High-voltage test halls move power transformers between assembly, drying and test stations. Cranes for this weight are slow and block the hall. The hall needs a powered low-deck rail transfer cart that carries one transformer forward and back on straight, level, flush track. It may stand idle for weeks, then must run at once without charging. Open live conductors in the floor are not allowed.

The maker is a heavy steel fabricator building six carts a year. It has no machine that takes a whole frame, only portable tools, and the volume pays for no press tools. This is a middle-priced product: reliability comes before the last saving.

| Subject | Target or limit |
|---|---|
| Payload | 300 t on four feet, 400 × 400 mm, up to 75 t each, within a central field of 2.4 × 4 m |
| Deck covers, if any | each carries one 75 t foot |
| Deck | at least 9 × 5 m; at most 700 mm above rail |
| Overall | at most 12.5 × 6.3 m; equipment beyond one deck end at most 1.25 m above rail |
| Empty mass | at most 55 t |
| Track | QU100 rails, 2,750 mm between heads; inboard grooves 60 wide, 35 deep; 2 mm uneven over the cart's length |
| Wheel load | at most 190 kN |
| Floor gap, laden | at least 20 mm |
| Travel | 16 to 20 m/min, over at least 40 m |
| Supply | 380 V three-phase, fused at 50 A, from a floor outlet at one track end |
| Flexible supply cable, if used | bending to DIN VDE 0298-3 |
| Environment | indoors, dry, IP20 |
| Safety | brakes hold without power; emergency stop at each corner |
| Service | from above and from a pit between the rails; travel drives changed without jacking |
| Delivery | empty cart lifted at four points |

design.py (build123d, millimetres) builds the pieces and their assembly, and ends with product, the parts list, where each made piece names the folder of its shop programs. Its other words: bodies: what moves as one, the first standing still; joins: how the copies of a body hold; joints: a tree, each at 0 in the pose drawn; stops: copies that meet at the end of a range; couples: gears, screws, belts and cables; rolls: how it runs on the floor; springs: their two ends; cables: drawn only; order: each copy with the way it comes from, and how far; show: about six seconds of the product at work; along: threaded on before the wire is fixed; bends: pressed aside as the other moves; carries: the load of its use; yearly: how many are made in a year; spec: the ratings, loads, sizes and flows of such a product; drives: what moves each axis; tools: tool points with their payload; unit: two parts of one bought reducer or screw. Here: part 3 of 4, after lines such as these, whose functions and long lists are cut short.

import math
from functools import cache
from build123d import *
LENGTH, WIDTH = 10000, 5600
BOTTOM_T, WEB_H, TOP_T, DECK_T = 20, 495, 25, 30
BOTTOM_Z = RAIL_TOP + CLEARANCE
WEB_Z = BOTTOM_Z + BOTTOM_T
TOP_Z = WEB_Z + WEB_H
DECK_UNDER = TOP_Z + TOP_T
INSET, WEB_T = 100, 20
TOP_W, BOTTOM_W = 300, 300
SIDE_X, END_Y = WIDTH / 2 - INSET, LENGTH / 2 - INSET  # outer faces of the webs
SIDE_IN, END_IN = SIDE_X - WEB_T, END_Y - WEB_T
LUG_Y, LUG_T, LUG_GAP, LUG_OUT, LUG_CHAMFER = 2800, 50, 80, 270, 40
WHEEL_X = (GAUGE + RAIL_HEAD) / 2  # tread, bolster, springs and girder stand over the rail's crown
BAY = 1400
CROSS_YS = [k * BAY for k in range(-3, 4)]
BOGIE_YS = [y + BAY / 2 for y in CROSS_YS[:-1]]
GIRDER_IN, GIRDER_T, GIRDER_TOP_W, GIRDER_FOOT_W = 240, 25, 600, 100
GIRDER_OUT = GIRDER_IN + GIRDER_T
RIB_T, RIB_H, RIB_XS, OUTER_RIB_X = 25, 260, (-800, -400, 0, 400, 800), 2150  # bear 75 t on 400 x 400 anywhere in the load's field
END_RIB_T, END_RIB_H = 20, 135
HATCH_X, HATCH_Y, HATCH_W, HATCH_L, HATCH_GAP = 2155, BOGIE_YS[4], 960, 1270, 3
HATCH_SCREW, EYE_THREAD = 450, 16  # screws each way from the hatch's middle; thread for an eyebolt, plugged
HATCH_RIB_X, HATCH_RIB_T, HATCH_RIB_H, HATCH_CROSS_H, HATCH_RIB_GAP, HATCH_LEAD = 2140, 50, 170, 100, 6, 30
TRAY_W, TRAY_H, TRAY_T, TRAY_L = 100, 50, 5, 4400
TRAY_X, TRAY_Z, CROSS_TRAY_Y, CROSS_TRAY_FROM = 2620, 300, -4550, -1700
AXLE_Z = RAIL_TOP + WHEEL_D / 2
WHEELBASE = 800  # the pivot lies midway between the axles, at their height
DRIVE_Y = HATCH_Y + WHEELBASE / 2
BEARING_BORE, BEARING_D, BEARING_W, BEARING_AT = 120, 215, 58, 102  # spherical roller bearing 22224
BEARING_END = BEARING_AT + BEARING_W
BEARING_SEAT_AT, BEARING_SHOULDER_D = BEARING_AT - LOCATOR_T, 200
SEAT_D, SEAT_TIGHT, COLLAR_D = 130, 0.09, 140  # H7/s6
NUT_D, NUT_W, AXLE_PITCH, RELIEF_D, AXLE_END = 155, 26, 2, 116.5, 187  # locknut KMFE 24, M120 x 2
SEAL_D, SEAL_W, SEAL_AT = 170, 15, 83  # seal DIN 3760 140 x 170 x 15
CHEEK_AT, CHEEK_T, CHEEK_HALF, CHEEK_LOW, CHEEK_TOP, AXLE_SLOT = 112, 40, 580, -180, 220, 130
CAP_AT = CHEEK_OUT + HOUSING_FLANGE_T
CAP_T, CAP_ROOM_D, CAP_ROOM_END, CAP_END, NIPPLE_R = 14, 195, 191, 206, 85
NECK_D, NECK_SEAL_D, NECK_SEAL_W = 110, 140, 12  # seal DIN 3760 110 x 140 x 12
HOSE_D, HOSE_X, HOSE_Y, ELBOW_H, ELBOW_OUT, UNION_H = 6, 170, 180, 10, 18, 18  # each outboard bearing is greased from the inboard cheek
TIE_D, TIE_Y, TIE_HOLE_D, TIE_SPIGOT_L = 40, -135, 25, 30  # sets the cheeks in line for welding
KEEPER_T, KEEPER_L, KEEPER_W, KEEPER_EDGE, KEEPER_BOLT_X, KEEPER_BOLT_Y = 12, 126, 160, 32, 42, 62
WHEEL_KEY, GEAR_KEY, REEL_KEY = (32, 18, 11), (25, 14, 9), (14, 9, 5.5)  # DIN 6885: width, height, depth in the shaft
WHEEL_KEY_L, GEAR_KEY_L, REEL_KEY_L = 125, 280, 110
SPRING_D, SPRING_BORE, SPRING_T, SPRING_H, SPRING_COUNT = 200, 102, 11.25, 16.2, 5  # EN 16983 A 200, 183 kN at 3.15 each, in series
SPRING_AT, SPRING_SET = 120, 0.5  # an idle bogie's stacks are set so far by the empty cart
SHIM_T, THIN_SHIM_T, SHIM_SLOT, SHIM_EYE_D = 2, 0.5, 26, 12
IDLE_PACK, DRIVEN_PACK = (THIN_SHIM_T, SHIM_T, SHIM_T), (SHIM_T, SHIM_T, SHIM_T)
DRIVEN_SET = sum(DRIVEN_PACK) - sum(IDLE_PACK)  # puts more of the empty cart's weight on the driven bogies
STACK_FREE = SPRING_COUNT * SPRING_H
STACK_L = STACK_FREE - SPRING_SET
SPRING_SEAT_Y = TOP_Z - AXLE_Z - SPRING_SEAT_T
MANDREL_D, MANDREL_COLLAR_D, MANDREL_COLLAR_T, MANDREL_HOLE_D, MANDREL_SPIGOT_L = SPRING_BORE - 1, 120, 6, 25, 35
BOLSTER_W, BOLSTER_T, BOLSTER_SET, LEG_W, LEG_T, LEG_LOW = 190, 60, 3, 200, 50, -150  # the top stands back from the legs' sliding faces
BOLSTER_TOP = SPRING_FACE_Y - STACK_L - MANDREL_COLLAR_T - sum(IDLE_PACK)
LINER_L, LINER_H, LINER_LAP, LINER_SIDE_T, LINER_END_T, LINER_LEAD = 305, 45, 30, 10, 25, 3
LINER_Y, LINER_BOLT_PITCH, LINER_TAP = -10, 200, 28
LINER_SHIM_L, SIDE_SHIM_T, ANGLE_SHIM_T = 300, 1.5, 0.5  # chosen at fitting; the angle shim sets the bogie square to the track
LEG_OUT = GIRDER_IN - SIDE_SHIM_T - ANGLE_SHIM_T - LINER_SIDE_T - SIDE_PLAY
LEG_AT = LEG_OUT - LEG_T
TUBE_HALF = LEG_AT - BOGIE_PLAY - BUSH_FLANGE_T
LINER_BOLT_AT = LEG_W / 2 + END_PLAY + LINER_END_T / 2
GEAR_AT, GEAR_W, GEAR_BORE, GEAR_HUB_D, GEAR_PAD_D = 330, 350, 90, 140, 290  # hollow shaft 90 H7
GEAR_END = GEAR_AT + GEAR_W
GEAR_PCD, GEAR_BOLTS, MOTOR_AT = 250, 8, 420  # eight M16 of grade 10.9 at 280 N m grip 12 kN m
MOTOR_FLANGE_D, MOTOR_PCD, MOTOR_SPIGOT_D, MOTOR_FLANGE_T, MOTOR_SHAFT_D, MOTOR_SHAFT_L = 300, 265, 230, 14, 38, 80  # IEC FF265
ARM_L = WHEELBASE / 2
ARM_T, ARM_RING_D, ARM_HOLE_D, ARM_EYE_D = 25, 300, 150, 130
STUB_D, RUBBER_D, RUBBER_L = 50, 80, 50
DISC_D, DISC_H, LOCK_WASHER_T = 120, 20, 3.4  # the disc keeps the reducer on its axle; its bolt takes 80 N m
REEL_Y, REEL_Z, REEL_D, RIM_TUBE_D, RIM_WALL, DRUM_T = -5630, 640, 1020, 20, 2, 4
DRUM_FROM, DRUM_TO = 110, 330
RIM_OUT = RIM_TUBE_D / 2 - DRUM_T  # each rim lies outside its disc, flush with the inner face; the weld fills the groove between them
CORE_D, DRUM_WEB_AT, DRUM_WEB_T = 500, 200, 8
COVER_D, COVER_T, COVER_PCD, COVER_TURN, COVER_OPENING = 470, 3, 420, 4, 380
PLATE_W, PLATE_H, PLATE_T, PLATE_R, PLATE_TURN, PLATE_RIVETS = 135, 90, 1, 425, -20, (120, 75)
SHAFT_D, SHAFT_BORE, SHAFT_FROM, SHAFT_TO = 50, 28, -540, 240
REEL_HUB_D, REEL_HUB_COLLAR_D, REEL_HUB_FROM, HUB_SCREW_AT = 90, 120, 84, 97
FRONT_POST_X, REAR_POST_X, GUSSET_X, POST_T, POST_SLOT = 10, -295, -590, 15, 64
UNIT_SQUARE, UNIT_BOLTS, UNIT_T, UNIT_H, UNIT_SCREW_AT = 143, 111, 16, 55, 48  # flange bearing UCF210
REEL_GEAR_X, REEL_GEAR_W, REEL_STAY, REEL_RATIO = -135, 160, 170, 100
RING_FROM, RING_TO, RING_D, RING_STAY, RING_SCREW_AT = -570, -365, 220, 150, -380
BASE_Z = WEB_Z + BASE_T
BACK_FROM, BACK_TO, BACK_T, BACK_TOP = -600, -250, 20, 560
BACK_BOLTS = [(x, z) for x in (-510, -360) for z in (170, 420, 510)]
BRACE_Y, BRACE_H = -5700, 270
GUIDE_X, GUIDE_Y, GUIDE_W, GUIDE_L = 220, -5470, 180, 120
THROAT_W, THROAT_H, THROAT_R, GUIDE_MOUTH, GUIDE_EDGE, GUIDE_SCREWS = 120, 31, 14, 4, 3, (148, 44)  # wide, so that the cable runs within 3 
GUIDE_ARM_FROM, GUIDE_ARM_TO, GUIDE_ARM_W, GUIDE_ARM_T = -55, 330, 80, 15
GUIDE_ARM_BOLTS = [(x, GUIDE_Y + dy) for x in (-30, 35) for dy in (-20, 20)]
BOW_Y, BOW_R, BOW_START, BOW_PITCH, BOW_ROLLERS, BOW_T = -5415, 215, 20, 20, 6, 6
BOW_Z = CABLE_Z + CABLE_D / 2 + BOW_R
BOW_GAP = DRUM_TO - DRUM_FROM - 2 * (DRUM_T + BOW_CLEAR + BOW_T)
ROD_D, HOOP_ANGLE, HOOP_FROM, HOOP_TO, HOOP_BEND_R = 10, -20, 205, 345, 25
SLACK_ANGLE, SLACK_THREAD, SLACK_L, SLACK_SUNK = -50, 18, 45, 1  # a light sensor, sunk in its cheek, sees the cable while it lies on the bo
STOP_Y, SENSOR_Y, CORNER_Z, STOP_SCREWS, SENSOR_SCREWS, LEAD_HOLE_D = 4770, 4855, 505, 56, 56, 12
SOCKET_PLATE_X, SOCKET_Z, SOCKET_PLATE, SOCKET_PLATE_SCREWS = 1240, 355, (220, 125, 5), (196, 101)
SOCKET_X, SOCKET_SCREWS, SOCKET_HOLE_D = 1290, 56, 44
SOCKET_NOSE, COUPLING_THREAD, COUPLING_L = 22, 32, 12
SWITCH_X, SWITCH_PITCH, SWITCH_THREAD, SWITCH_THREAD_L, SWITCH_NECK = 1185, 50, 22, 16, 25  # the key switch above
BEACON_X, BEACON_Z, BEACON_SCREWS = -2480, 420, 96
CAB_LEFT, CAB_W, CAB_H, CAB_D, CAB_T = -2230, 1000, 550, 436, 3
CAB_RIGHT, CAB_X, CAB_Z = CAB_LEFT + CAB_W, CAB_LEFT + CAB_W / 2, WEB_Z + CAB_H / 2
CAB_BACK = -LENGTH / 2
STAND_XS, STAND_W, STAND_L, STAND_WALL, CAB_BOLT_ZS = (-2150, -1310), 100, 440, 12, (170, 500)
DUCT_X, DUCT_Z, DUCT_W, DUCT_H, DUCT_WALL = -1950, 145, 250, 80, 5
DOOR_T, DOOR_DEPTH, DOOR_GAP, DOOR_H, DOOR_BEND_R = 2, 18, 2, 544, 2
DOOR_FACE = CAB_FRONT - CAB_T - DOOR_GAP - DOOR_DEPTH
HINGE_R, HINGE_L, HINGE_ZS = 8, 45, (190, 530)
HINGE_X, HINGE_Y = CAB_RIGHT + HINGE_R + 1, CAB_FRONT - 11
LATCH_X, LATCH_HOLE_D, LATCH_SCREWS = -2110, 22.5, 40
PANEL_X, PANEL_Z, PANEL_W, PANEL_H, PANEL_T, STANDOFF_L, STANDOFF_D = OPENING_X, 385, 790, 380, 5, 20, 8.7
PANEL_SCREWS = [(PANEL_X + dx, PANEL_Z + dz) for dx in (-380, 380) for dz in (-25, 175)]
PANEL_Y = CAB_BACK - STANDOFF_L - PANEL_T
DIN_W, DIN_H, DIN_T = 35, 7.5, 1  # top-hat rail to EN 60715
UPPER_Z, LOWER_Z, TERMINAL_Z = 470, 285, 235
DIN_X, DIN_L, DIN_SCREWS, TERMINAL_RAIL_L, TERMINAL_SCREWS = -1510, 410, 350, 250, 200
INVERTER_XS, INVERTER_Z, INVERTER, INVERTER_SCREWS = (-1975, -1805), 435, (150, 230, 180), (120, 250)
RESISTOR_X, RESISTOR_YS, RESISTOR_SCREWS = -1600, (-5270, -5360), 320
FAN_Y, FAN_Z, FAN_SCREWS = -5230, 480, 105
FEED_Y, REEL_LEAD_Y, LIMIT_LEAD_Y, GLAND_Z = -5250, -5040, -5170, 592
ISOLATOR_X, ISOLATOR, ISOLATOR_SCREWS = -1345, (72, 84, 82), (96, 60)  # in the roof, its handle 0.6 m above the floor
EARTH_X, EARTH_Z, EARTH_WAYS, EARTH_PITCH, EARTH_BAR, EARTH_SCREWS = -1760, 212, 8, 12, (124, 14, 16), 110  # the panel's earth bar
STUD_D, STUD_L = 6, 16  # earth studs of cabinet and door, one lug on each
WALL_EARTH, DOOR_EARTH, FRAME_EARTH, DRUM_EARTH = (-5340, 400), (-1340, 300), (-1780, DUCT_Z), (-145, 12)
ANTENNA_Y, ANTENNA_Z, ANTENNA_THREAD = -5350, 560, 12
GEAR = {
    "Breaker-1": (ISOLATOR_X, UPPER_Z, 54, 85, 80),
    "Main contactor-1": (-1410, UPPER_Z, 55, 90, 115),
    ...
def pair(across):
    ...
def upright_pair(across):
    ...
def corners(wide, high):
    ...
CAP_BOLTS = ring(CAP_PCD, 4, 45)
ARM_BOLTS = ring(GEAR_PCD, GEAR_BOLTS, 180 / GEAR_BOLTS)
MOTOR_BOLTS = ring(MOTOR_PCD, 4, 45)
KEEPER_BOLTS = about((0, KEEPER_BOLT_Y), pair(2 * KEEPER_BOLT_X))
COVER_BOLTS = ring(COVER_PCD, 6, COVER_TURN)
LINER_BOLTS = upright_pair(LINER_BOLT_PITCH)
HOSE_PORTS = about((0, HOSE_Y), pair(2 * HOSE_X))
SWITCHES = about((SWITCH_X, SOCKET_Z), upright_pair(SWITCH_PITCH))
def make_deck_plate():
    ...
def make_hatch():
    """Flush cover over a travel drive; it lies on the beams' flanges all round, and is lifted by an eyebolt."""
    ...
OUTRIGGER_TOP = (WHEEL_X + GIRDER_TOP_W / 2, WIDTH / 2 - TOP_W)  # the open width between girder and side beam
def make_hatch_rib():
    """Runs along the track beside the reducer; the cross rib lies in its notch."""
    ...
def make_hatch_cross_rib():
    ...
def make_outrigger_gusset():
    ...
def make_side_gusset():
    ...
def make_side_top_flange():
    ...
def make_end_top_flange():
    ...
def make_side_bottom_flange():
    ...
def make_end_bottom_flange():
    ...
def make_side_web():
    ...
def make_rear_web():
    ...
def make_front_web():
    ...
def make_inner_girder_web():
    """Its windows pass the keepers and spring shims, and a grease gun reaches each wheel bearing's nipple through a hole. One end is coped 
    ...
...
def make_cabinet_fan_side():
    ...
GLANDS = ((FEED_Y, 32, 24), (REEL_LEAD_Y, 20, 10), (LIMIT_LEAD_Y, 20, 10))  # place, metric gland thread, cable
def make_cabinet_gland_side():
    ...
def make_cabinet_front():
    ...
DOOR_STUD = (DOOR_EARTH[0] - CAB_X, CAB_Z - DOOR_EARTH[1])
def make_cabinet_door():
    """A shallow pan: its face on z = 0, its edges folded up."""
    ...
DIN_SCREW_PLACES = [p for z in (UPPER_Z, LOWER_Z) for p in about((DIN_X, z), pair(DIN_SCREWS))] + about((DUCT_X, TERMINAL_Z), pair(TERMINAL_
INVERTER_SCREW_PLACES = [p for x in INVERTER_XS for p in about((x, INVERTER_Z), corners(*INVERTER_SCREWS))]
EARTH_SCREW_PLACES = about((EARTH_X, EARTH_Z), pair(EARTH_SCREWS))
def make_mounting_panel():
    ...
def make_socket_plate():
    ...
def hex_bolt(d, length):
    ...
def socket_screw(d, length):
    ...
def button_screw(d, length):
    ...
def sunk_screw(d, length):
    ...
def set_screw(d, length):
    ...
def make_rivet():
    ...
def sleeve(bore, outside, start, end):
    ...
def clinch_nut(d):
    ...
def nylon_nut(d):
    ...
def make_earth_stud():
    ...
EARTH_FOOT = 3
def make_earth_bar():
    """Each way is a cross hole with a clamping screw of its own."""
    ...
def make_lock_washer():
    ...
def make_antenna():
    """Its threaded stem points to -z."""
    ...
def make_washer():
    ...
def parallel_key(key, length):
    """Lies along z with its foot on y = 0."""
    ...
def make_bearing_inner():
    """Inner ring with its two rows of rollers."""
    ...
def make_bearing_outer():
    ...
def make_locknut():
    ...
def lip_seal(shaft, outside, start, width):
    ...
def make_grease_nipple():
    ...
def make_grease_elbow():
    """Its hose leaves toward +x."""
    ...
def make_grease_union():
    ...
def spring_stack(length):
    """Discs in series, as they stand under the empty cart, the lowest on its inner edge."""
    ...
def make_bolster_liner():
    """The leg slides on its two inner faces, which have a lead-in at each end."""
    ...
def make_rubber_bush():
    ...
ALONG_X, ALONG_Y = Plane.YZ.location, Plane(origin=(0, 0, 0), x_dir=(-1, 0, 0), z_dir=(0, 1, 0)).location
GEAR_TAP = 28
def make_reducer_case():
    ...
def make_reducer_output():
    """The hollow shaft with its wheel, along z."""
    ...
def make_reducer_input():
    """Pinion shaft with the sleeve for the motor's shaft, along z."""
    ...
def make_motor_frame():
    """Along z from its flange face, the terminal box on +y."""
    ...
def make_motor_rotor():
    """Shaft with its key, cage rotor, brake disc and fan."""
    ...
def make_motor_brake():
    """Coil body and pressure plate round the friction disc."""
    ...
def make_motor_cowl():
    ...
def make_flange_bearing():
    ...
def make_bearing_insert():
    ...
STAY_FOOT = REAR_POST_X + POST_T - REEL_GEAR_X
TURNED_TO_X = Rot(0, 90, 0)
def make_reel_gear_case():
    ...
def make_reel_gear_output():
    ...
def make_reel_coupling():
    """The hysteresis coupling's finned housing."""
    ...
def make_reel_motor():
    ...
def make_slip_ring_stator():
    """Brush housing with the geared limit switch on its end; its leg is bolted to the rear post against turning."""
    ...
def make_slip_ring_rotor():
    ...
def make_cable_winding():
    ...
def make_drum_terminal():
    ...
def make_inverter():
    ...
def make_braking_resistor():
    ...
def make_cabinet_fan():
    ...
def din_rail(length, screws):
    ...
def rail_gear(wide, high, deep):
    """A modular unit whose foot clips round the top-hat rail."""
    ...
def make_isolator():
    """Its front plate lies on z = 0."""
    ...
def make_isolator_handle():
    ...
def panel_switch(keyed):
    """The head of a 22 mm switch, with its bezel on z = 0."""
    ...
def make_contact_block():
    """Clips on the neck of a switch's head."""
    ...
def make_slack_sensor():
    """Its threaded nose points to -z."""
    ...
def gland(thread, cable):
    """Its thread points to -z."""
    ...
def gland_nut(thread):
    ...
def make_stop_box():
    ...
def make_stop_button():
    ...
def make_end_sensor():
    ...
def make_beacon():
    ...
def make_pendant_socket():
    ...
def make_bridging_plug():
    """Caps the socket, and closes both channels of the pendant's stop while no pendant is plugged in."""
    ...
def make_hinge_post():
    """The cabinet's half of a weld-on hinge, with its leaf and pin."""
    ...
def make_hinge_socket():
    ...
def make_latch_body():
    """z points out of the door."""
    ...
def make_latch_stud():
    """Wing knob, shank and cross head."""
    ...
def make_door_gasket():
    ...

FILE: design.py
# ================================================================ places
FACING_FRONT = Plane.XZ.location  # a plate's x and y become the cart's x and z, its thickness goes toward -y
FLIP = Rot(0, 180, 0)
SIDES = [Rot(0, 0, 0), Rot(0, 0, 180)]  # the left half is the right half turned round
PIVOTS = [side * Pos(WHEEL_X, y, AXLE_Z) * ALONG_X for side in SIDES for y in BOGIE_YS]
AXLES = [pivot * Pos(along, 0) for pivot in PIVOTS for along in (-WHEELBASE / 2, WHEELBASE / 2)]
DRIVEN = [k for k, axle in enumerate(AXLES) if abs(abs(axle.position.Y) - DRIVE_Y) < 1]
IDLE = [k for k in range(len(AXLES)) if k not in DRIVEN]
DRIVEN_BOGIES = [k // 2 for k in DRIVEN]
IDLE_BOGIES = [k for k in range(len(PIVOTS)) if k not in DRIVEN_BOGIES]
AXLE_ENDS = [axle * way for axle in AXLES for way in (Rot(0, 0, 180), FLIP)]  # outboard with the grease port up, then inboard
SEALED_ENDS = [2 * k for k in DRIVEN]
CAPPED_ENDS = [k for k in range(len(AXLE_ENDS)) if k not in SEALED_ENDS]
PIVOT_ENDS = [pivot * way for pivot in PIVOTS for way in (Location(), FLIP)]
DRIVE_AXLES = [AXLES[k] for k in DRIVEN]
REDUCERS = [Pos((axle * Pos(0, 0, GEAR_AT + GEAR_W / 2)).position) * Rot(0, 0, 180 * (axle.position.Y > 0)) for axle in DRIVE_AXLES]
MOTORS = [reducer * ALONG_Y * Pos(0, 0, MOTOR_AT) for reducer in REDUCERS]
ARMS = [AXLES[k] * Pos(0, 0, GEAR_AT - ARM_T) * Rot(0, 0, 180 * (k % 2)) for k in DRIVEN]
BOLSTERS = [side * Pos(WHEEL_X, y, AXLE_Z + BOLSTER_TOP) for side in SIDES for y in BOGIE_YS]
PACKS = [DRIVEN_PACK if b in DRIVEN_BOGIES else IDLE_PACK for b in range(len(BOLSTERS))]
SHIMS = {size: [(b, layer) for b, pack in enumerate(PACKS) for layer, t in enumerate(pack) if t == size] for size in (SHIM_T, THIN_SHIM_T)}
MANDRELS = [bolster * Pos(x, 0, sum(pack)) for bolster, pack in zip(BOLSTERS, PACKS) for x, _ in pair(2 * SPRING_AT)]
IDLE_MANDRELS, DRIVEN_MANDRELS = ([2 * b + k for b in bogies for k in (0, 1)] for bogies in (IDLE_BOGIES, DRIVEN_BOGIES))
LINERS = [pivot * way * Pos(0, LINER_Y, -GIRDER_IN) * Rot(0, 0, turn) * Pos(LINER_BOLT_AT, 0) for pivot in PIVOTS for way in (Location(), FLIP) for turn in (0, 180)]  # two on the inner web, two on the outer
PORTS = [pivot * Pos(*port) for pivot in PIVOTS for port in HOSE_PORTS]  # one for each axle
ELBOW_TURN = math.degrees(math.atan2(HOSE_Y - NIPPLE_R, WHEELBASE / 2 - HOSE_X))
ELBOWS = [axle * Pos(0, NIPPLE_R, CAP_END) * Rot(0, 0, 180 - ELBOW_TURN if k % 2 else ELBOW_TURN) for k, axle in enumerate(AXLES)]
HATCH_BAYS = [side * Pos(0, y, 0) for side in SIDES for y in (-HATCH_Y, HATCH_Y)]
HATCHES = [bay * Pos(HATCH_X, 0, DECK_UNDER) for bay in HATCH_BAYS]
RIB_BAYS = [(0, x, k) for x in RIB_XS for k in range(len(BOGIE_YS))] + [(side, OUTER_RIB_X, k) for side in (0, 1) for k, y in enumerate(BOGIE_YS) if abs(y) != HATCH_Y]
END_RIB_XS = (-OUTER_RIB_X, *RIB_XS, OUTER_RIB_X)
STOPS = [side * Pos(SIDE_X, y, CORNER_Z) * ALONG_X for side in SIDES for y in (-STOP_Y, STOP_Y)]
SENSORS = [side * Pos(SIDE_X, y, CORNER_Z) * ALONG_X for side in SIDES for y in (-SENSOR_Y, SENSOR_Y)]
FRONT = Pos(0, -END_Y, 0) * FACING_FRONT
BEACONS = [side * FRONT * Pos(BEACON_X, BEACON_Z) for side in SIDES]
SOCKET = FRONT * Pos(SOCKET_X, SOCKET_Z, SOCKET_PLATE[2])
REEL = Pos(0, REEL_Y, REEL_Z) * ALONG_X
REEL_BEARINGS = [REEL * Pos(0, 0, FRONT_POST_X + POST_T), REEL * Pos(0, 0, REAR_POST_X) * FLIP]
REEL_DRIVE = REEL * Pos(0, 0, REEL_GEAR_X)
GUIDE = Pos(GUIDE_X, GUIDE_Y, BASE_Z)
BOW = Pos(GUIDE_X, BOW_Y, BOW_Z) * ALONG_X
ROLLERS = [BOW * Pos(*place) for place in ROLLER_PLACES]
SLACK_SENSOR = BOW * Pos(*SLACK_PLACE, -BOW_GAP / 2 - BOW_T) * FLIP
RESET, SELECTOR = (FRONT * Pos(x, z, SOCKET_PLATE[2]) for x, z in SWITCHES)
ROOF = Pos(ISOLATOR_X, FEED_Y, WEB_Z + CAB_H)
CABINET = Pos(CAB_X, CAB_BACK, CAB_Z)
PANEL = Pos(0, PANEL_Y, 0) * FACING_FRONT
GLAND_PLACES = [Pos(CAB_RIGHT, y, GLAND_Z) * ALONG_X for y, _, _ in GLANDS]
FAN = Pos(CAB_LEFT + CAB_T, FAN_Y, FAN_Z) * ALONG_X
LATCH = Pos(LATCH_X, DOOR_FACE, CAB_Z) * FACING_FRONT
RESISTORS = [Pos(RESISTOR_X, y, WEB_Z + CAB_T) for y in RESISTOR_YS]
TO_Y = Rot(-90, 0, 0)
DOOR = Pos(CAB_X, DOOR_FACE, CAB_Z) * TO_Y
ANTENNA = Pos(CAB_RIGHT, ANTENNA_Y, ANTENNA_Z) * ALONG_X

STUDS = [(Pos(CAB_RIGHT, *WALL_EARTH) * ALONG_X * FLIP, CAB_T), (DOOR * Pos(*DOOR_STUD), DOOR_T)]  # place, sheet
FRAME_BOLT = FRONT * Pos(*FRAME_EARTH, -WEB_T) * FLIP


def on_rail(copy):
    return PANEL * Pos(*GEAR[copy][:2]) * rail_gear(*GEAR[copy][2:])


if __name__ == "__main__":
    assembly = Compound(children=[
        *[side * Pos(0, 0, DECK_UNDER) * make_deck_plate() for side in SIDES],  # Deck plate
        *[side * Pos((WIDTH - TOP_W) / 2, 0, TOP_Z) * make_side_top_flange() for side in SIDES],  # Side top flange
        *[side * Pos(0, (TOP_W - LENGTH) / 2, TOP_Z) * make_end_top_flange() for side in SIDES],  # End top flange
        *[side * Pos(SIDE_IN, 0, WEB_Z) * ALONG_X * make_side_web() for side in SIDES],  # Side web
        Pos(0, -END_IN, WEB_Z) * FACING_FRONT * make_front_web(),  # Front web-1
        SIDES[1] * Pos(0, -END_IN, WEB_Z) * FACING_FRONT * make_rear_web(),  # Rear web-1
        *[side * Pos((WIDTH - BOTTOM_W) / 2, 0, BOTTOM_Z) * make_side_bottom_flange() for side in SIDES],  # Side bottom flange
        *[side * Pos(0, (BOTTOM_W - LENGTH) / 2, BOTTOM_Z) * make_end_bottom_flange() for side in SIDES],  # End bottom flange
        *[side * Pos(SIDE_X, y + dy + LUG_T / 2, WEB_Z) * FACING_FRONT * make_lifting_lug() for side in SIDES for y in (-LUG_Y, LUG_Y) for dy, _ in pair(LUG_GAP + LUG_T)],  # Lifting lug
        *[side * Pos(WHEEL_X, 0, TOP_Z) * make_girder_top_flange() for side in SIDES],  # Girder top flange
        *[side * Pos(WHEEL_X - GIRDER_OUT, 0, WEB_Z) * ALONG_X * make_inner_girder_web() for side in SIDES],  # Inner girder web
        *[side * Pos(WHEEL_X + GIRDER_IN, 0, WEB_Z) * ALONG_X * make_outer_girder_web() for side in SIDES],  # Outer girder web
        *[side * Pos(WHEEL_X - GIRDER_IN - GIRDER_FOOT_W / 2, 0, BOTTOM_Z) * make_inner_girder_foot() for side in SIDES],  # Inner girder foot
        *[side * Pos(WHEEL_X + GIRDER_IN + GIRDER_FOOT_W / 2, 0, BOTTOM_Z) * make_outer_girder_foot() for side in SIDES],  # Outer girder foot
        *[side * Pos(WHEEL_X + GIRDER_IN + GIRDER_FOOT_W / 2, y, BOTTOM_Z) * make_girder_end_foot() for side in SIDES for y, _ in pair(END_FOOT_FROM + END_FOOT_TO)],  # Girder end foot
        *[side * Pos(WHEEL_X, y + WEB_T / 2, WEB_Z + WEB_H / 2) * FACING_FRONT * make_diaphragm() for side in SIDES for y in CROSS_YS],  # Diaphragm
        *[Pos(0, y, TOP_Z) * make_cross_top_flange() for y in CROSS_YS],  # Cross top flange
        *[Pos(0, y + WEB_T / 2, WEB_Z + WEB_H / 2) * FACING_FRONT * make_cross_web() for y in CROSS_YS],  # Cross web
        *[Pos(0, y, BOTTOM_Z) * make_cross_bottom_flange() for y in CROSS_YS],  # Cross bottom flange
        *[side * Pos(sum(OUTRIGGER_TOP) / 2, y, TOP_Z) * make_outrigger_top_flange() for side in SIDES for y in CROSS_YS],  # Outrigger top flange
        *[side * Pos(OUTRIGGER_FROM, y + WEB_T / 2, WEB_Z) * FACING_FRONT * make_outrigger_web() for side in SIDES for y in CROSS_YS],  # Outrigger web
        *[side * Pos(sum(OUTRIGGER_FOOT) / 2, y, BOTTOM_Z) * make_outrigger_bottom_flange() for side in SIDES for y in CROSS_YS],  # Outrigger bottom flange
        *[SIDES[side] * Pos(x - RIB_T / 2, CROSS_YS[k] + WEB_T / 2, DECK_UNDER) * ALONG_X * make_deck_rib() for side, x, k in RIB_BAYS],  # Deck rib
        *[side * Pos(x - END_RIB_T / 2, END_IN - END_BAY, DECK_UNDER) * ALONG_X * make_end_rib() for side in SIDES for x in END_RIB_XS],  # End rib
        *[side * Pos(WHEEL_X, y, AXLE_Z + SPRING_SEAT_Y) * make_spring_seat() for side in SIDES for y in BOGIE_YS],  # Spring seat
        *[liner * Pos(LINER_BACK + ANGLE_SHIM_T, 0) * make_bolster_guide() for liner in LINERS],  # Bolster guide
        *[liner * make_side_shim() for liner in LINERS],  # Side shim
        *[liner * Pos(0, 0, SIDE_SHIM_T) * make_angle_shim() for liner in LINERS],  # Angle shim
        *[liner * Pos(0, 0, SIDE_SHIM_T + ANGLE_SHIM_T) * make_bolster_liner() for liner in LINERS],  # Bolster liner
        *[liner * Pos(x, y, -GIRDER_T) * FLIP * hex_bolt(12, 50) for liner in LINERS for x, y in LINER_BOLTS],  # Liner bolt
        *[bay * Pos(HATCH_RIB_X, 0, TOP_Z) * way * Pos(-HATCH_RIB_T / 2, (WEB_T - BAY) / 2) * ALONG_X * make_outrigger_gusset() for bay in HATCH_BAYS for way in SIDES],  # Outrigger gusset
        *[bay * Pos(SIDE_IN, -HATCH_RIB_T / 2, TOP_Z) * SIDES[1] * FACING_FRONT * make_side_gusset() for bay in HATCH_BAYS],  # Side gusset
        *[side * Pos(TRAY_X, y, TRAY_Z) * Rot(0, 0, 90) * make_cable_tray() for side in SIDES for y, _ in pair(TRAY_L + 2)],  # Cable tray
        Pos(CROSS_TRAY_FROM + CROSS_TRAY_L / 2, CROSS_TRAY_Y, TRAY_Z) * make_cross_tray(),  # Cross tray-1
        *[Pos(x, -END_Y - INSET / 2, STAND_Z) * make_cabinet_stand() for x in STAND_XS],  # Cabinet stand
        FRONT * Pos(DUCT_X, DUCT_Z) * make_cable_duct(),  # Cable duct-1
        *[hatch * make_hatch() for hatch in HATCHES],  # Hatch
        *[bay * Pos(HATCH_RIB_X - HATCH_RIB_T / 2, 0, DECK_UNDER) * ALONG_X * make_hatch_rib() for bay in HATCH_BAYS],  # Hatch rib
        *[bay * Pos(sum(OUTRIGGER_TOP) / 2, HATCH_RIB_T / 2, DECK_UNDER) * FACING_FRONT * make_hatch_cross_rib() for bay in HATCH_BAYS],  # Hatch cross rib
        *[hatch * Pos(x, y, DECK_T) * sunk_screw(12, 50) for hatch in HATCHES for x, y in corners(2 * HATCH_SCREW, 2 * HATCH_SCREW)],  # Hatch screw
        *[hatch * Pos(0, 0, DECK_T) * set_screw(EYE_THREAD, 20) for hatch in HATCHES],  # Hatch plug
        *[bolster * Pos(0, 0, -BOLSTER_T) * make_bolster_top() for bolster in BOLSTERS],  # Bolster top
        *[end * Pos(0, 0, LEG_AT) * make_bolster_leg() for end in PIVOT_ENDS],  # Bolster leg
        *[mandrel * make_spring_guide() for mandrel in MANDRELS],  # Spring guide
        *[BOLSTERS[b] * Pos(0, 0, sum(PACKS[b][:layer])) * make_spring_shim() for b, layer in SHIMS[SHIM_T]],  # Spring shim
        *[BOLSTERS[b] * Pos(0, 0, sum(PACKS[b][:layer])) * make_thin_shim() for b, layer in SHIMS[THIN_SHIM_T]],  # Thin shim
        *[MANDRELS[k] * Pos(0, 0, MANDREL_COLLAR_T) * spring_stack(STACK_L) for k in IDLE_MANDRELS],  # Spring stack
        *[MANDRELS[k] * Pos(0, 0, MANDREL_COLLAR_T) * spring_stack(STACK_L - DRIVEN_SET) for k in DRIVEN_MANDRELS],  # Drive spring stack
        *[end * Pos(0, 0, CHEEK_AT) * make_bogie_cheek() for end in PIVOT_ENDS],  # Bogie cheek
        *[pivot * make_pivot_tube() for pivot in PIVOTS],  # Pivot tube
        *[pivot * TUBE_NIPPLE * make_grease_nipple() for pivot in PIVOTS],  # Pivot nipple
        *[pivot * Pos(0, TIE_Y) * make_bogie_tie() for pivot in PIVOTS],  # Bogie tie
        *[end * Pos(0, 0, TUBE_HALF) * make_pivot_bush() for end in PIVOT_ENDS],  # Pivot bush
        *[PIVOTS[k] * make_pivot_pin() for k in IDLE_BOGIES],  # Pivot pin
        *[PIVOTS[k] * make_drive_pivot_pin() for k in DRIVEN_BOGIES],  # Drive pivot pin
        *[pivot * FLIP * Pos(0, 0, LEG_OUT) * make_keeper() for pivot in PIVOTS],  # Keeper
        *[pivot * FLIP * Pos(x, y, LEG_OUT + KEEPER_T) * hex_bolt(12, 30) for pivot in PIVOTS for x, y in KEEPER_BOLTS],  # Keeper bolt
        *[AXLES[k] * make_wheel() for k in IDLE],  # Wheel
        *[AXLES[k] * make_axle() for k in IDLE],  # Axle
        *[axle * make_drive_wheel() for axle in DRIVE_AXLES],  # Drive wheel
        *[axle * make_drive_axle() for axle in DRIVE_AXLES],  # Drive axle
        *[axle * Pos(0, SEAT_D / 2 - WHEEL_KEY[2]) * parallel_key(WHEEL_KEY, WHEEL_KEY_L) for axle in DRIVE_AXLES],  # Wheel key
        *[axle * make_spacer() for axle in AXLES],  # Spacer
        *[end * make_bearing_housing() for end in AXLE_ENDS],  # Bearing housing
        *[end * lip_seal(COLLAR_D, SEAL_D, SEAL_AT, SEAL_W) for end in AXLE_ENDS],  # Axle seal
        *[end * make_bearing_inner() for end in AXLE_ENDS],  # Bearing inner ring
        *[end * make_bearing_outer() for end in AXLE_ENDS],  # Bearing outer ring
        *[axle * Pos(0, 0, at) * make_locating_ring() for axle in AXLES for at in (BEARING_SEAT_AT, BEARING_END)],  # Locating ring
        *[end * make_locknut() for end in AXLE_ENDS],  # Locknut
        *[AXLE_ENDS[k] * make_bearing_cap() for k in CAPPED_ENDS],  # Bearing cap
        *[AXLE_ENDS[k] * make_seal_cap() for k in SEALED_ENDS],  # Seal cap
        *[axle * lip_seal(NECK_D, NECK_SEAL_D, CAP_END - NECK_SEAL_W, NECK_SEAL_W) for axle in DRIVE_AXLES],  # Neck seal
        *[end * Pos(x, y, CAP_AT + CAP_T) * hex_bolt(12, 50) for end in AXLE_ENDS for x, y in CAP_BOLTS],  # Cap bolt
        *[end * Pos(0, -NIPPLE_R, CAP_END) * make_grease_nipple() for end in AXLE_ENDS[1::2]],  # Grease nipple
        *[port * FLIP * Pos(0, 0, CHEEK_AT + CHEEK_T) * make_grease_nipple() for port in PORTS],  # Grease nipple
        *[port * Pos(0, 0, -CHEEK_AT) * make_grease_union() for port in PORTS],  # Grease union
        *[elbow * make_grease_elbow() for elbow in ELBOWS],  # Grease elbow
        *[axle * Pos(0, GEAR_BORE / 2 - GEAR_KEY[2], GEAR_AT + GEAR_W / 2) * parallel_key(GEAR_KEY, GEAR_KEY_L) for axle in DRIVE_AXLES],  # Reducer key
        *[reducer * make_reducer_case() for reducer in REDUCERS],  # Reducer case
        *[reducer * ALONG_X * make_reducer_output() for reducer in REDUCERS],  # Reducer output
        *[reducer * ALONG_Y * make_reducer_input() for reducer in REDUCERS],  # Reducer input
        *[motor * make_motor_frame() for motor in MOTORS],  # Motor frame
        *[motor * make_motor_rotor() for motor in MOTORS],  # Motor rotor
        *[motor * make_motor_brake() for motor in MOTORS],  # Motor brake
        *[motor * make_motor_cowl() for motor in MOTORS],  # Motor cowl
        *[motor * Pos(x, y, MOTOR_FLANGE_T) * hex_bolt(12, 30) for motor in MOTORS for x, y in MOTOR_BOLTS],  # Motor bolt
        *[arm * make_torque_arm() for arm in ARMS],  # Torque arm
        *[arm * Pos(ARM_L, 0, (ARM_T - RUBBER_L) / 2) * make_rubber_bush() for arm in ARMS],  # Rubber bush
        *[arm * Pos(x, y) * FLIP * hex_bolt(16, 50) for arm in ARMS for x, y in ARM_BOLTS],  # Arm bolt
        *[axle * Pos(0, 0, GEAR_END) * make_retaining_disc() for axle in DRIVE_AXLES],  # Retaining disc
        *[axle * Pos(0, 0, GEAR_END + DISC_H) * make_lock_washer() for axle in DRIVE_AXLES],  # Lock washer
        *[axle * Pos(0, 0, GEAR_END + DISC_H + LOCK_WASHER_T) * hex_bolt(20, 55) for axle in DRIVE_AXLES],  # Retaining bolt
        Pos(0, 0, WEB_Z) * make_bracket_base(),  # Bracket base-1
        FRONT * make_bracket_back(),  # Bracket back-1
        REEL * Pos(0, 0, FRONT_POST_X) * make_front_post(),  # Front post-1
        REEL * Pos(0, 0, REAR_POST_X) * make_rear_post(),  # Rear post-1
        REEL * Pos(0, 0, GUSSET_X) * make_bracket_gusset(),  # Bracket gusset-1
        Pos((FRONT_POST_X + REAR_POST_X + POST_T) / 2, BRACE_Y, BASE_Z + BRACE_H / 2) * FACING_FRONT * make_bracket_brace(),  # Bracket brace-1
        *[FRONT * Pos(x, z, BACK_T) * hex_bolt(20, 40) for x, z in BACK_BOLTS],  # Bracket bolt
        Pos(0, 0, BASE_Z) * make_guide_arm(),  # Guide arm-1
        *[Pos(x, y, BASE_Z + GUIDE_ARM_T) * hex_bolt(12, 30) for x, y in GUIDE_ARM_BOLTS],  # Guide arm bolt
        GUIDE * make_cable_guide(),  # Cable guide-1
        *[GUIDE * Pos(x, y, -GUIDE_SEAT) * FLIP * make_washer() for x, y in corners(*GUIDE_SCREWS)],  # Guide washer
        *[GUIDE * Pos(x, y, -GUIDE_SEAT - WASHER_T) * FLIP * socket_screw(8, 35) for x, y in corners(*GUIDE_SCREWS)],  # Guide screw
        BOW * Pos(0, 0, BOW_GAP / 2) * make_bow_cheek(),  # Bow cheek-1
        BOW * Pos(0, 0, -BOW_GAP / 2 - BOW_T) * make_sensor_cheek(),  # Sensor cheek-1
        *[BOW * Pos(0, 0, way * (BOW_GAP / 2 + BOW_T - ROD_D / 2)) * make_cheek_rim() for way in (1, -1)],  # Cheek rim
        BOW * Rot(0, 0, HOOP_ANGLE) * Rot(90, 0, 0) * make_cable_hoop(),  # Cable hoop-1
        *[roller * make_roller_pin() for roller in ROLLERS],  # Roller pin
        *[roller * make_cable_roller() for roller in ROLLERS],  # Cable roller
        *[roller * way * Pos(0, 0, BOW_GAP / 2 + BOW_T) * sunk_screw(6, 16) for way in (Location(), FLIP) for roller in ROLLERS],  # Roller screw
        SLACK_SENSOR * make_slack_sensor(),  # Slack sensor-1
        SLACK_SENSOR * gland_nut(SLACK_THREAD),  # Slack sensor nut-1
        REEL * make_reel_shaft(),  # Reel shaft-1
        *[REEL * Pos(0, SHAFT_D / 2 - REEL_KEY[2], at) * parallel_key(REEL_KEY, REEL_KEY_L) for at in (HUB_KEY_AT, REEL_GEAR_X)],  # Reel key
        *[unit * make_flange_bearing() for unit in REEL_BEARINGS],  # Flange bearing
        *[unit * make_bearing_insert() for unit in REEL_BEARINGS],  # Bearing insert
        *[unit * Pos(0, SHAFT_D / 2 + 8, UNIT_SCREW_AT) * TO_Y * set_screw(8, 8) for unit in REEL_BEARINGS],  # Insert screw
        *[unit * Pos(x, y, UNIT_T) * hex_bolt(14, 30) for unit in REEL_BEARINGS for x, y in corners(UNIT_BOLTS, UNIT_BOLTS)],  # Flange bearing bolt
        REEL_DRIVE * make_reel_gear_case(),  # Reel gear case-1
        REEL_DRIVE * make_reel_gear_output(),  # Reel gear output-1
        REEL_DRIVE * make_reel_coupling(),  # Reel coupling-1
        REEL_DRIVE * make_reel_motor(),  # Reel motor-1
        REEL * Pos(0, -REEL_STAY, REAR_POST_X) * FLIP * hex_bolt(16, 40),  # Stay bolt-1
        REEL * Pos(0, 0, RING_FROM) * make_slip_ring_stator(),  # Slip ring stator-1
        REEL * Pos(0, 0, RING_FROM) * make_slip_ring_rotor(),  # Slip ring rotor-1
        REEL * Pos(RING_STAY, 0, REAR_POST_X - 6) * FLIP * socket_screw(8, 20),  # Slip ring screw-1
        REEL * Pos(0, SHAFT_D / 2 + 20, RING_SCREW_AT) * TO_Y * set_screw(10, 20),  # Set screw-1
        *[REEL * Rot(0, 0, angle) * Pos(SHAFT_D / 2 + 20, 0, HUB_SCREW_AT) * TURNED_TO_X * set_screw(10, 20) for angle in HUB_SCREW_ANGLES],  # Set screw
        REEL * make_reel_hub(),  # Reel hub-1
        REEL * Pos(0, 0, DRUM_FROM) * make_inner_disc(),  # Inner disc-1
        REEL * Pos(0, 0, DRUM_TO - DRUM_T) * make_outer_disc(),  # Outer disc-1
        REEL * Pos(0, 0, DRUM_WEB_AT) * make_drum_web(),  # Drum web-1
        REEL * Pos(0, 0, DRUM_FROM + DRUM_T) * make_drum_core(),  # Drum core-1
        *[REEL * Pos(0, 0, at) * make_drum_rim() for at in (DRUM_FROM - RIM_OUT, DRUM_TO + RIM_OUT)],  # Drum rim
        REEL * Pos(0, 0, DRUM_TO) * make_drum_cover(),  # Drum cover-1
        *[REEL * Pos(x, y, DRUM_TO + COVER_T) * hex_bolt(6, 12) for x, y in COVER_BOLTS],  # Cover bolt
        *[REEL * Pos(x, y, DRUM_TO - DRUM_T) * FLIP * clinch_nut(6) for x, y in COVER_BOLTS],  # Cover nut
        REEL * Pos(*DRUM_EARTH, DRUM_WEB_AT + DRUM_WEB_T) * hex_bolt(6, 10),  # Drum earth bolt-1
        REEL * PLATE_PLACE * Pos(0, 0, DRUM_TO) * make_data_plate(),  # Data plate-1
        *[REEL * PLATE_PLACE * Pos(x, y, DRUM_TO + PLATE_T) * make_rivet() for x, y in corners(*PLATE_RIVETS)],  # Rivet
        REEL * make_cable_winding(),  # Cable winding-1
        REEL * Pos(DRUM_TERMINAL_X, DRUM_TERMINAL_Y, DRUM_WEB_AT + DRUM_WEB_T) * make_drum_terminal(),  # Drum terminal-1
        *[REEL * Pos(DRUM_TERMINAL_X + x, DRUM_TERMINAL_Y, DRUM_WEB_AT + DRUM_WEB_T + 4) * socket_screw(5, 12) for x, _ in pair(DRUM_TERMINAL_SCREWS)],  # Terminal screw
        CABINET * make_cabinet_shell(),  # Cabinet shell-1
        CABINET * Pos(-CAB_W / 2, 0, 0) * ALONG_X * make_cabinet_fan_side(),  # Cabinet fan side-1
        CABINET * Pos(SHELL_W / 2, 0, 0) * ALONG_X * make_cabinet_gland_side(),  # Cabinet gland side-1
        CABINET * Pos(0, -CAB_D, 0) * FACING_FRONT * make_cabinet_front(),  # Cabinet front-1
        *[Pos(x, CAB_BACK - CAB_T, z) * FACING_FRONT * hex_bolt(12, 16) for x in STAND_XS for z in CAB_BOLT_ZS],  # Cabinet bolt
        DOOR * make_cabinet_door(),  # Cabinet door-1
        DOOR * Pos(0, 0, DOOR_T) * make_door_gasket(),  # Door gasket-1
        *[DOOR * Pos(LATCH_X - CAB_X + x, y, DOOR_T) * clinch_nut(5) for x, y in upright_pair(LATCH_SCREWS)],  # Latch nut
        *[Pos(HINGE_X, HINGE_Y, z) * make_hinge_post() for z in HINGE_ZS],  # Hinge post
        *[Pos(HINGE_X, HINGE_Y, z) * make_hinge_socket() for z in HINGE_ZS],  # Hinge socket
        LATCH * make_latch_body(),  # Latch body-1
        LATCH * make_latch_stud(),  # Latch stud-1
        *[LATCH * Pos(x, y, 3) * button_screw(5, 8) for x, y in upright_pair(LATCH_SCREWS)],  # Latch screw
        *[Pos(x, CAB_BACK, z) * FACING_FRONT * sleeve(6, STANDOFF_D, 0, STANDOFF_L) for x, z in PANEL_SCREWS],  # Standoff
        PANEL * Pos(PANEL_X, PANEL_Z, -PANEL_T) * make_mounting_panel(),  # Mounting panel-1
        *[PANEL * Pos(x, z) * button_screw(6, 12) for x, z in PANEL_SCREWS],  # Panel screw
        PANEL * Pos(EARTH_X, EARTH_Z) * make_earth_bar(),  # Earth bar-1
        *[PANEL * Pos(x, z, EARTH_FOOT) * button_screw(5, 8) for x, z in EARTH_SCREW_PLACES],  # Earth bar screw
        *[place * make_earth_stud() for place, _ in STUDS],  # Earth stud
        *[place * Pos(0, 0, sheet) * nylon_nut(STUD_D) for place, sheet in STUDS],  # Earth nut
        FRAME_BOLT * make_washer(),  # Earth washer-1
        FRAME_BOLT * Pos(0, 0, WASHER_T) * hex_bolt(8, 16),  # Frame earth bolt-1
        *[PANEL * Pos(DIN_X, z) * din_rail(DIN_L, DIN_SCREWS) for z in (UPPER_Z, LOWER_Z)],  # Top-hat rail

        PANEL * Pos(DUCT_X, TERMINAL_Z) * din_rail(TERMINAL_RAIL_L, TERMINAL_SCREWS),  # Terminal rail-1
        *[PANEL * Pos(x, z, DIN_T) * button_screw(5, 8) for x, z in DIN_SCREW_PLACES],  # Rail screw
        *[PANEL * Pos(x, INVERTER_Z) * make_inverter() for x in INVERTER_XS],  # Inverter
        *[PANEL * Pos(x, z, 3) * button_screw(5, 8) for x, z in INVERTER_SCREW_PLACES],  # Inverter screw
        ROOF * make_isolator(),  # Isolator-1
        ROOF * make_isolator_handle(),  # Isolator handle-1
        *[ROOF * Pos(x, y, 3) * button_screw(5, 10) for x, y in corners(*ISOLATOR_SCREWS)],  # Isolator screw
        *[ROOF * Pos(x, y, -CAB_T) * FLIP * clinch_nut(5) for x, y in corners(*ISOLATOR_SCREWS)],  # Isolator nut
        on_rail("Breaker-1"),  # Breaker-1
        on_rail("Main contactor-1"),  # Main contactor-1
        on_rail("Inverter breaker-1"),  # Inverter breaker-1
        on_rail("Inverter breaker-2"),  # Inverter breaker-2
        on_rail("Reel starter-1"),  # Reel starter-1
        on_rail("Brake breaker-1"),  # Brake breaker-1
        on_rail("Brake contactor-1"),  # Brake contactor-1
        on_rail("Control breaker-1"),  # Control breaker-1
        on_rail("Phase monitor-1"),  # Phase monitor-1
        on_rail("Power supply-1"),  # Power supply-1
        on_rail("Radio receiver-1"),  # Radio receiver-1
        on_rail("Safety relay-1"),  # Safety relay-1
        on_rail("Terminal strip-1"),  # Terminal strip-1
        *[resistor * make_braking_resistor() for resistor in RESISTORS],  # Braking resistor
        *[resistor * Pos(x, y, 3) * button_screw(5, 8) for resistor in RESISTORS for x, y in pair(RESISTOR_SCREWS)],  # Resistor screw
        *[resistor * Pos(x, y, -CAB_T) * FLIP * clinch_nut(5) for resistor in RESISTORS for x, y in pair(RESISTOR_SCREWS)],  # Resistor nut
        FAN * make_cabinet_fan(),  # Cabinet fan-1
        *[FAN * Pos(x, y, -CAB_T) * FLIP * socket_screw(4, 50) for x, y in corners(FAN_SCREWS, FAN_SCREWS)],  # Fan screw
        *[FAN * Pos(x, y, 38) * nylon_nut(4) for x, y in corners(FAN_SCREWS, FAN_SCREWS)],  # Fan nut
        ANTENNA * make_antenna(),  # Antenna-1
        ANTENNA * Pos(0, 0, -CAB_T - 5) * gland_nut(ANTENNA_THREAD),  # Antenna nut-1
        GLAND_PLACES[0] * gland(*GLANDS[0][1:]),  # Feed gland-1
        GLAND_PLACES[0] * Pos(0, 0, -CAB_T - 5) * gland_nut(GLANDS[0][1]),  # Feed gland nut-1
        *[place * gland(*GLANDS[1][1:]) for place in GLAND_PLACES[1:]],  # Small gland
        *[place * Pos(0, 0, -CAB_T - 5) * gland_nut(GLANDS[1][1]) for place in GLAND_PLACES[1:]],  # Small gland nut
        *[stop * make_stop_box() for stop in STOPS],  # Stop box
        *[stop * make_stop_button() for stop in STOPS],  # Stop button
        *[sensor * make_end_sensor() for sensor in SENSORS],  # End sensor
        *[beacon * make_beacon() for beacon in BEACONS],  # Beacon
        *[place * Pos(x, y, 8) * socket_screw(5, 20) for places, holes in ((STOPS, upright_pair(STOP_SCREWS)), (SENSORS, upright_pair(SENSOR_SCREWS)), (BEACONS, pair(BEACON_SCREWS))) for place in places for x, y in holes],  # Fitting screw
        FRONT * Pos(SOCKET_PLATE_X, SOCKET_Z) * make_socket_plate(),  # Socket plate-1
        *[FRONT * Pos(SOCKET_PLATE_X + x, SOCKET_Z + y, SOCKET_PLATE[2]) * button_screw(6, 12) for x, y in corners(*SOCKET_PLATE_SCREWS)],  # Socket plate screw
        SELECTOR * panel_switch(True),  # Key switch-1
        RESET * panel_switch(False),  # Reset button-1
        *[place * Pos(0, 0, -SOCKET_PLATE[2] - 5) * gland_nut(SWITCH_THREAD) for place in (SELECTOR, RESET)],  # Switch nut
        *[place * Pos(0, 0, -SWITCH_THREAD_L) * make_contact_block() for place in (SELECTOR, RESET)],  # Contact block
        SOCKET * make_pendant_socket(),  # Pendant socket-1
        SOCKET * Pos(0, 0, SOCKET_NOSE) * make_bridging_plug(),  # Bridging plug-1
        *[SOCKET * Pos(x, y, 8) * socket_screw(5, 16) for x, y in upright_pair(SOCKET_SCREWS)],  # Socket screw
    ])


# ================================================================ the product
S355, S235, CHROME_MOLY, DUCTILE, SHEET = "structural steel S355", "mild steel S235", "alloy steel 42CrMo4", "ductile iron", "steel DC01"
YELLOW, DECK_GREY, GREEN, DARK, PALE, BLUE, BRIGHT = "#f2c500 paint", "#8e8d88 paint", "#35523a paint", "#55544a paint", "#c9cbc0 paint", "#3f6a8a paint", "steel"
SIDE_SIGNS = (1, -1)
UP, DOWN, RIGHT, LEFT, AHEAD, BEHIND = (0, 0, 1), (0, 0, -1), (1, 0, 0), (-1, 0, 0), (0, -1, 0), (0, 1, 0)


def one(name, index=0):
    return f"{name}-{index + 1}"


def some(name, count, first=0):
    return [one(name, first + k) for k in range(count)]


def made(material, finish, names):
    return {name: {"folder": name.lower().replace(" ", "_"), "material": material, "finish": finish} for name in names.split(", ")}


def standard(size, names, **more):
    return {name: {"bought": size, **more} for name in names.split(", ")}


def unit(name, material, finish, grams, threads=None):
    return {"bought": name, "material": material, "finish": finish, "grams": grams, **({"threads": threads} if threads else {})}


def thread(d, pitch, start, end, male=False):
    return {"male": male, "d": d, "pitch": pitch, "from": list(start), "to": list(end)}


REDUCER = "bevel-helical reducer, size 107, ratio 125, hollow shaft 90, IEC 132 flange"
MOTOR = "brake motor 132S, 380 V 5.5 kW 1450 rpm, 11.5 A, with winding thermostat and 40 N m spring brake"
REEL_UNIT = "cable reel drive: brake motor 380 V 0.75 kW, hysteresis coupling and hollow-shaft gearbox, ratio 100"
BEARING = "spherical roller bearing 22224 E, 120 x 215 x 58"
SLIP_RING = "slip ring, 4 ways of 63 A at 500 V, bore 50, with geared limit switch of three cams"
MAIN_SWITCH = "switch disconnector for front mounting, 3 poles and earth terminal, 400 V 63 A, with padlockable handle"
STACK = f"disc spring stack, {SPRING_COUNT} x EN 16983 A 200 in series, free length {STACK_FREE:g} mm, rate 12500 N/mm, 183 kN, matched in pairs"
STOP = "emergency stop button in a surface box, 24 V 2 A, two opening contacts"
HINGE = "weld-on lift-off hinge 16 x 90"
QUARTER_TURN = "quarter-turn latch with lockable wing knob, 22 mm"
FLANGE_UNIT = "flange bearing UCF210, sealed, bore 50"

PIECES = {
    **made(S355, DECK_GREY, "Deck plate"),
    **made("structural steel S690QL", DECK_GREY, "Hatch, Hatch rib, Hatch cross rib"),
    **made(S355, YELLOW, "Side top flange, End top flange, Side web, Front web, Rear web, Side bottom flange, End bottom flange, Lifting lug, "
           "Girder top flange, Inner girder web, Outer girder web, Inner girder foot, Outer girder foot, Girder end foot, Diaphragm, Cross top flange, Cross web, Cross bottom flange, "
           "Outrigger top flange, Outrigger web, Outrigger bottom flange, Deck rib, End rib, Outrigger gusset, Side gusset, Spring seat, Bolster guide"),
    **made(S235, YELLOW, "Cable tray, Cross tray, Cabinet stand, Cable duct"),
    **made(S355, DARK, "Bolster top, Bolster leg, Bogie cheek, Pivot tube, Bogie tie, Torque arm"),
    **made(S235, "zinc steel", "Keeper, Retaining disc, Mounting panel, Roller pin"),
    **made(SHEET, BRIGHT, "Locating ring, Spring shim, Thin shim, Side shim, Angle shim"),
    **made("phosphor bronze", "bronze", "Pivot bush"),
    **made(CHROME_MOLY, BRIGHT, "Spring guide, Pivot pin, Drive pivot pin, Wheel, Drive wheel, Axle, Drive axle"),
    **made("steel C45", BRIGHT, "Spacer, Reel shaft"),
    **made(DUCTILE, DARK, "Bearing housing, Bearing cap, Seal cap"),
    **made(S235, DARK, "Bracket base, Bracket back, Front post, Rear post, Bracket gusset, Bracket brace, Guide arm, Bow cheek, Sensor cheek, Cheek rim, Cable hoop"),
    **made(S235, GREEN, "Reel hub, Inner disc, Outer disc, Drum web, Drum core, Drum rim, Drum cover"),
    **made("aluminium 5052-H32", "aluminium", "Data plate"),
    **made("acetal (POM)", "#c8c2b0 plastic", "Cable guide"),
    **made(SHEET, PALE, "Cabinet shell, Cabinet fan side, Cabinet gland side, Cabinet front, Cabinet door"),
    **made("acetal (POM)", "black plastic", "Cable roller"),
    **made(S235, "#26282c paint", "Socket plate"),
    **standard("ISO10642 M6x16", "Roller screw"),
    **standard("ISO10642 M12x50", "Hatch screw", finish=DECK_GREY),
    **standard("ISO4026 M16x20", "Hatch plug", finish=DECK_GREY),
    **standard("ISO4017 M6x12", "Cover bolt", finish=GREEN),
    **standard("ISO4017 M6x10", "Drum earth bolt"),
    **standard("ISO4017 M8x16", "Frame earth bolt"),
    **standard("ISO4017 M12x16", "Cabinet bolt"),
    **standard("ISO4017 M12x30", "Keeper bolt, Motor bolt, Guide arm bolt"),
    **standard("ISO4017 M12x50", "Cap bolt, Liner bolt"),
    **standard("ISO4017 M14x30", "Flange bearing bolt"),
    **standard("ISO4017 M16x40", "Stay bolt"),
    **standard("ISO4017 M16x50", "Arm bolt"),
    **standard("ISO4017 M20x40", "Bracket bolt"),
    **standard("ISO4017 M20x55", "Retaining bolt"),
    **standard("ISO4762 M4x50", "Fan screw"),
    **standard("ISO4762 M5x12", "Terminal screw"),
    **standard("ISO4762 M5x16", "Socket screw"),
    **standard("ISO4762 M5x20", "Fitting screw"),
    **standard("ISO4762 M8x20", "Slip ring screw"),
    **standard("ISO4762 M8x35", "Guide screw"),
    **standard("ISO7380 M5x8", "Rail screw, Inverter screw, Resistor screw, Latch screw, Earth bar screw"),
    **standard("ISO7380 M5x10", "Isolator screw"),
    **standard("ISO7380 M6x12", "Panel screw, Socket plate screw"),
    **standard("ISO4026 M8x8", "Insert screw"),
    **standard("ISO4026 M10x20", "Set screw"),
    **standard("ISO7089 M8", "Guide washer, Earth washer"),
    **standard("ISO10511 M4", "Fan nut"),
    **standard("ISO7040 M6", "Earth nut"),
    **standard("CLINCH M5", "Latch nut, Resistor nut, Isolator nut"),
    **standard("CLINCH M6", "Cover nut"),
    **standard("STUD M6x16", "Earth stud"),
    "Lock washer": unit("wedge lock washer pair DIN 25201 M20", "steel C45", "zinc steel", 10),
    **standard("RIVET 4x5", "Rivet"),
    **standard("STANDOFF M6x20", "Standoff"),
    "Wheel key": unit("parallel key DIN 6885 A 32 x 18 x 125", "steel C45", BRIGHT, 530),
    "Reducer key": unit("parallel key DIN 6885 A 25 x 14 x 280", "steel C45", BRIGHT, 750),
    "Reel key": unit("parallel key DIN 6885 A 14 x 9 x 110", "steel C45", BRIGHT, 105),
    "Bearing inner ring": unit(BEARING, "bearing steel 100Cr6", BRIGHT, 5300),
    "Bearing outer ring": unit(BEARING, "bearing steel 100Cr6", BRIGHT, 3400),
    "Locknut": unit("bearing locknut KMFE 24 with locking screw, M120 x 2", "steel C45", "blackened steel", 1450, [thread(BEARING_BORE, AXLE_PITCH, (0, 0, BEARING_END), (0, 0, BEARING_END + NUT_W))]),
    "Axle seal": unit("shaft seal DIN 3760 140 x 170 x 15, NBR", "rubber NBR", "black rubber", 150),
    "Neck seal": unit("shaft seal DIN 3760 110 x 140 x 12, NBR", "rubber NBR", "black rubber", 100),
    **{name: unit("grease nipple DIN 71412 A M10 x 1", "free-cutting steel 11SMnPb30", "zinc steel", 7, [thread(10, 1, (0, 0, 0), (0, 0, -5.5), male=True)]) for name in ("Grease nipple", "Pivot nipple")},
    **{name: unit(f"{kind} grease line fitting M10 x 1 for 6 mm hose", "brass C360", "brass", grams, [thread(10, 1, (0, 0, 0), (0, 0, -5.5), male=True)])
       for name, kind, grams in (("Grease union", "straight", 18), ("Grease elbow", "swivel elbow", 28))},
    **{name: unit(STACK, "spring steel", "blackened steel", 10300) for name in ("Spring stack", "Drive spring stack")},
    "Bolster liner": unit(f"self-lubricating L gib {LINER_H} x {LINER_W} x {LINER_L}, bronze with graphite plugs", "phosphor bronze", "bronze", 3500,
                          [thread(12, 1.75, (x, y, 0), (x, y, LINER_TAP)) for x, y in LINER_BOLTS]),
    "Rubber bush": unit("rubber-metal bush 50 x 80 x 50", "rubber NR", "black rubber", 600),
    "Reducer case": unit(REDUCER, "cast iron", BLUE, 215000,
                         [thread(16, 2, (s * GEAR_W / 2, y, z), (s * (GEAR_W / 2 - GEAR_TAP), y, z)) for s in SIDE_SIGNS for y, z in ARM_BOLTS]
                         + [thread(12, 1.75, (x, MOTOR_AT, z), (x, MOTOR_AT - 20, z)) for x, z in MOTOR_BOLTS]),
    "Reducer output": unit(REDUCER, "case-hardening steel 16MnCr5", BRIGHT, 58000),
    "Reducer input": unit(REDUCER, "case-hardening steel 16MnCr5", BRIGHT, 11000),
    "Motor frame": unit(MOTOR, "cast iron", BLUE, 48000),
    "Motor rotor": unit(MOTOR, "steel C45", BRIGHT, 21000),
    "Motor brake": unit(MOTOR, "cast iron", "blackened steel", 12000),
    "Motor cowl": unit(MOTOR, SHEET, BLUE, 2500),
    "Flange bearing": unit(FLANGE_UNIT, "cast iron", BLUE, 1700),
    "Bearing insert": unit(FLANGE_UNIT, "bearing steel 100Cr6", BRIGHT, 800, [thread(8, 1.25, (0, 32, UNIT_SCREW_AT), (0, SHAFT_D / 2, UNIT_SCREW_AT))]),
    "Reel gear case": unit(REEL_UNIT, "cast iron", GREEN, 26000, [thread(16, 2, (0, -REEL_STAY, STAY_FOOT), (0, -REEL_STAY, STAY_FOOT + 32))]),
    "Reel gear output": unit(REEL_UNIT, "steel C45", BRIGHT, 9000),
    "Reel coupling": unit(REEL_UNIT, "aluminium A356", "aluminium", 9000),
    "Reel motor": unit(REEL_UNIT, "aluminium A380", GREEN, 14000),
    "Slip ring stator": unit(SLIP_RING, "aluminium A356", GREEN, 7000),
    "Slip ring rotor": unit(SLIP_RING, "brass C360", "brass", 3500, [thread(10, 1.5, (0, 45, RING_SCREW_AT - RING_FROM), (0, SHAFT_D / 2, RING_SCREW_AT - RING_FROM))]),
    "Cable winding": unit("polyurethane reeling cable 4 x 25 mm2, 0.6/1 kV, 53 m", "TPU", "black rubber", 74000),
    "Drum terminal": unit("terminal box with cable clamp, 4 x 25 mm2, 500 V 101 A", "PA6 V0", "grey plastic", 450),
    "Door gasket": unit("hollow EPDM door gasket 15 x 20.8", "rubber EPDM", "black rubber", 130),
    "Hinge post": unit(HINGE, S235, PALE, 110),
    "Hinge socket": unit(HINGE, S235, PALE, 65),
    "Latch body": unit(QUARTER_TURN, "zinc", "chrome", 45),
    "Latch stud": unit(QUARTER_TURN, "zinc", "chrome", 90),
    "Top-hat rail": unit("top-hat rail EN 60715 35 x 7.5, 410 long", "galvanised steel DX51D", "zinc steel", 140),
    "Terminal rail": unit("top-hat rail EN 60715 35 x 7.5, 250 long", "galvanised steel DX51D", "zinc steel", 85),
    "Inverter": unit("frequency inverter 380 V 11 kW, 25 A, 38 A peak, with brake chopper and safe torque off", "PC-ABS V0", "dark grey plastic", 5500),
    "Isolator": unit(MAIN_SWITCH, "PA6 V0", "yellow plastic", 400),
    "Isolator handle": unit(MAIN_SWITCH, "PA6 V0", "red plastic", 50),
    "Breaker": unit("circuit breaker, 3 poles, 400 V C50, rail clip", "PA6 V0", "white plastic", 380),
    "Inverter breaker": unit("circuit breaker, 3 poles, 400 V C32, rail clip", "PA6 V0", "white plastic", 360),
    "Brake breaker": unit("circuit breaker, 2 poles, 400 V C4, rail clip", "PA6 V0", "white plastic", 240),
    "Earth bar": unit("earth terminal bar, 8 ways of 25 mm2, 101 A", "brass C360", "brass", 170),
    "Control breaker": unit("circuit breaker, 3 poles, 400 V C6, rail clip", "PA6 V0", "white plastic", 350),
    "Main contactor": unit("contactor, 3 poles, 400 V 65 A, coil 24 V, with mirror contact, rail clip", "PA6 V0", "dark grey plastic", 900),
    "Phase monitor": unit("phase monitor relay 400 V, rail clip", "PA6 V0", "grey plastic", 140),
    "Reel starter": unit("motor starter with overload and short-circuit trip, 400 V 2.5 A, coil 24 V, with trip contact, rail clip", "PA6 V0", "grey plastic", 500),
    "Brake contactor": unit("contactor, 400 V 9 A, coil 24 V, with mirror contact, rail clip", "PA6 V0", "dark grey plastic", 330),
    "Power supply": unit("power supply 380 V to 24 V 5 A with fuse, rail clip", "aluminium 5052-H32", "aluminium", 700),
    "Radio receiver": unit("radio remote receiver 24 V 5 W with stop relay, rail clip", "ABS V0", "orange plastic", 400),
    "Safety relay": unit("safety relay 24 V 6 A, two channels, four outputs, monitored reset, rail clip", "PA6 V0", "yellow plastic", 350),
    "Terminal strip": unit("terminal strip, 40 double-deck terminals, 500 V 32 A, rail clip", "PA6 V0", "grey plastic", 600),
    "Braking resistor": unit("aluminium-clad braking resistor 50 ohm 500 W with thermostat", "aluminium 6063-T6", "aluminium", 1100),
    "Cabinet fan": unit("fan 120 x 38, 24 V 6 W", "PBT-GF30", "black plastic", 300),
    "Feed gland": unit("cable gland M32 x 1.5", "PA6", "grey plastic", 45, [thread(32, 1.5, (0, 0, 0), (0, 0, -12), male=True)]),
    "Feed gland nut": unit("gland locknut M32 x 1.5", "PA6", "grey plastic", 6, [thread(32, 1.5, (0, 0, 0), (0, 0, 5))]),
    "Small gland": unit("cable gland M20 x 1.5", "PA6", "grey plastic", 14, [thread(20, 1.5, (0, 0, 0), (0, 0, -12), male=True)]),
    "Small gland nut": unit("gland locknut M20 x 1.5", "PA6", "grey plastic", 3, [thread(20, 1.5, (0, 0, 0), (0, 0, 5))]),
    "Antenna": unit("puck antenna 433 MHz with M12 stem and lead", "ASA", "black plastic", 50, [thread(ANTENNA_THREAD, 1.5, (0, 0, 0), (0, 0, -15), male=True)]),
    "Antenna nut": unit("gland locknut M12 x 1.5", "brass C360", "brass", 3, [thread(ANTENNA_THREAD, 1.5, (0, 0, 0), (0, 0, 5))]),
    "Stop box": unit(STOP, "PC", "#e0a010 plastic", 150),
    "Stop button": unit(STOP, "PC", "#b5281c plastic", 40),
    "End sensor": unit("photoelectric end-of-track limit switch 24 V 1 W", "PBT-GF30", "black plastic", 160),
    "Beacon": unit("LED warning beacon with sounder 24 V 5 W", "PC", "#f08a10 plastic", 220),
